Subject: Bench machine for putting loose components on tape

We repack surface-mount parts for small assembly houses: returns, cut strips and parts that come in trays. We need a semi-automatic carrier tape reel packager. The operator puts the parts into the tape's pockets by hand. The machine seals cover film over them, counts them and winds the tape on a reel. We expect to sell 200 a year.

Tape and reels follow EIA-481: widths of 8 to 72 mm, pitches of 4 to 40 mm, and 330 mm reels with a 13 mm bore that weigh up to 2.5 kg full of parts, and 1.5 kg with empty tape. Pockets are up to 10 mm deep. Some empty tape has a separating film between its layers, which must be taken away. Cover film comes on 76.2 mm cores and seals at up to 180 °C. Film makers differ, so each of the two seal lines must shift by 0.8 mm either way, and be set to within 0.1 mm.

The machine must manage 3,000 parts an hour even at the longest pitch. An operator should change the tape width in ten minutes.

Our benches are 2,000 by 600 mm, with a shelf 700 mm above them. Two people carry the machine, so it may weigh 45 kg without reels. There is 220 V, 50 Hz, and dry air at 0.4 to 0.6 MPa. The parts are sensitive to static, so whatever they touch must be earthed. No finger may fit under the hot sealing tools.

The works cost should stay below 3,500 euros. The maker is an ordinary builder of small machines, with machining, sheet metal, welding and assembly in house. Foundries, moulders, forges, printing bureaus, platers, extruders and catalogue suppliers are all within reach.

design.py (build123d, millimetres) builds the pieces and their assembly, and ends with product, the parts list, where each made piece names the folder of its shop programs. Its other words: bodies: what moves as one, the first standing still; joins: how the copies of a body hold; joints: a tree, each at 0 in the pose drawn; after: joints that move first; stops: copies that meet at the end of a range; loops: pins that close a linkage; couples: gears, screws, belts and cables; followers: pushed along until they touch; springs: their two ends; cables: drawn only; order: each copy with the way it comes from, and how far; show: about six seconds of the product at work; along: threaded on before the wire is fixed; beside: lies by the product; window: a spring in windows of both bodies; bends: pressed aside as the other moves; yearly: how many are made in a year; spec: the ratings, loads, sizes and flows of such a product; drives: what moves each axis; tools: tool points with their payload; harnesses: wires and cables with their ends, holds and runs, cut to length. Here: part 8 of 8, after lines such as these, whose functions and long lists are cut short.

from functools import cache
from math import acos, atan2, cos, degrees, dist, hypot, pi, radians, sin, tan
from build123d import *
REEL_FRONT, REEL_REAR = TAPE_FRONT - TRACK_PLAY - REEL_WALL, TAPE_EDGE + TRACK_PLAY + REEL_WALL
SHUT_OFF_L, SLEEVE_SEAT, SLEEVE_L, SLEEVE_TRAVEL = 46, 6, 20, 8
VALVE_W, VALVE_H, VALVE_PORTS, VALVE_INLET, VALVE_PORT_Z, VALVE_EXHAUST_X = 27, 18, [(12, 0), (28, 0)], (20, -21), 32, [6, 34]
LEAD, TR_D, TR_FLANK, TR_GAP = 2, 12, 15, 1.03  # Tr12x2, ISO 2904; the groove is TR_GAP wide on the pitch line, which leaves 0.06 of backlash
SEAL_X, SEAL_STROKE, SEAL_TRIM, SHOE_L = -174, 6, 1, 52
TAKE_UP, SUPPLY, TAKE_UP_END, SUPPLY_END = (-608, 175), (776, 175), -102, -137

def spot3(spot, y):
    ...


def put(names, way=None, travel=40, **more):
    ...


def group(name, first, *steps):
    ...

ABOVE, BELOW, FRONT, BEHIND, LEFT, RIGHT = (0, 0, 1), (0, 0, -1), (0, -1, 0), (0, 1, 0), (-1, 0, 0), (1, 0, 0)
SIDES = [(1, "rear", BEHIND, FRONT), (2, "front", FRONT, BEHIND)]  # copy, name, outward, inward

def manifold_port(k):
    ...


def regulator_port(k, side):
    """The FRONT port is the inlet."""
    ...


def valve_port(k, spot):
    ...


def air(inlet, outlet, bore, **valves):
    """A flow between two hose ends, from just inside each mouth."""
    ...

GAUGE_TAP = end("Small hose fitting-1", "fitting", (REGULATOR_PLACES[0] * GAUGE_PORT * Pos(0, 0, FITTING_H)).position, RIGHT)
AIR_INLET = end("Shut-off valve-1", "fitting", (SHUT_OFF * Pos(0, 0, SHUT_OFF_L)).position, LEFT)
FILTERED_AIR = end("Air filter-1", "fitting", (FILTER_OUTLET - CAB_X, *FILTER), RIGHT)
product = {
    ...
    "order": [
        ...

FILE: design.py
        # Change parts
        group("wide roller", "Wide guide roller-1", put("Wide roller bearing-2", BELOW), put("Wide roller bearing-1", BELOW)),
        put("@wide roller", BEHIND), put(["Wide spool core-1", "Wide peel finger-1", "Wide sensor bracket-1"], BEHIND),
    ],
    "show": [
        {"move": {"width knob": 8 * 360 / LEAD}, "seconds": 0.8}, {"move": {"width knob": 0}, "seconds": 0.8},  # the width is set before tape is threaded
        *[step for k in (1, 2, 3) for step in (
            {"move": {"index": 72 * k, "supply": 28 * k, "film roll": 28 * k, "guide roller": 305 * k, "dancer": -8, "film arm": -2,
                      "winder": 125 * k - 60, "take-up motor": 46 * k - 10,
                      **{f"{name} roller": 153 * k for name in ("dancer", "film arm", "front pinch", "rear pinch")}}, "seconds": 0.8},
            {"move": {"front seal": SEAL_STROKE, "rear seal": SEAL_STROKE, "dancer": 0, "film arm": 0,
                      "winder": 125 * k - 24, "spool": 24 - 60 * k, "take-up motor": 46 * k}, "seconds": 0.45},
            {"move": {"front seal": 0, "rear seal": 0, "winder": 125 * k, "spool": -60 * k},
             "seconds": 0.3})]],  # the take-up motor stops once it has lifted the dancer; the winder runs on, and its clutch slips while the tape stands
    "spec": {
        "size": [1510, None, 596],  # 1714 long with the reels on
        "grams": 35000,
        "volts": 220, "watts": 400, "bar": 6, "range_c": [20, 250],
        "hot": {"Cartridge heater-1": 200, "Cartridge heater-2": 200},
        "flows": [air(AIR_INLET, FILTERED_AIR, 2, open={"air shut-off": 0}, shut={"air shut-off": SLEEVE_TRAVEL}),
                  *[air(manifold_port(1), manifold_port(k), 2) for k in (2, 3)], air(regulator_port(1, FRONT), GAUGE_TAP, 2),
                  *[air(regulator_port(k, FRONT), regulator_port(k, BEHIND), 2) for k in (1, 2)],
                  *[air(valve_port(k, VALVE_INLET), valve_port(k, VALVE_PORTS[0]), 2) for k in (1, 2)]],
        "work": [{"drive": f"{name} seal", "by": "fluid", "out": f"{name} seal", "travel": SEAL_STROKE, "newtons": 45, "rated": 80} for _, name, _, _ in SIDES],
        "mates": [["Reel flange-1", "reel arbor", spot3(TAKE_UP, REEL_REAR), list(FRONT)], ["Reel flange-2", "reel arbor", spot3(SUPPLY, REEL_REAR), list(FRONT)],
                  ["Rear rail-1", "tape track 24"], ["Stepper bracket-1", "NEMA 23 mount"]],
    },
}
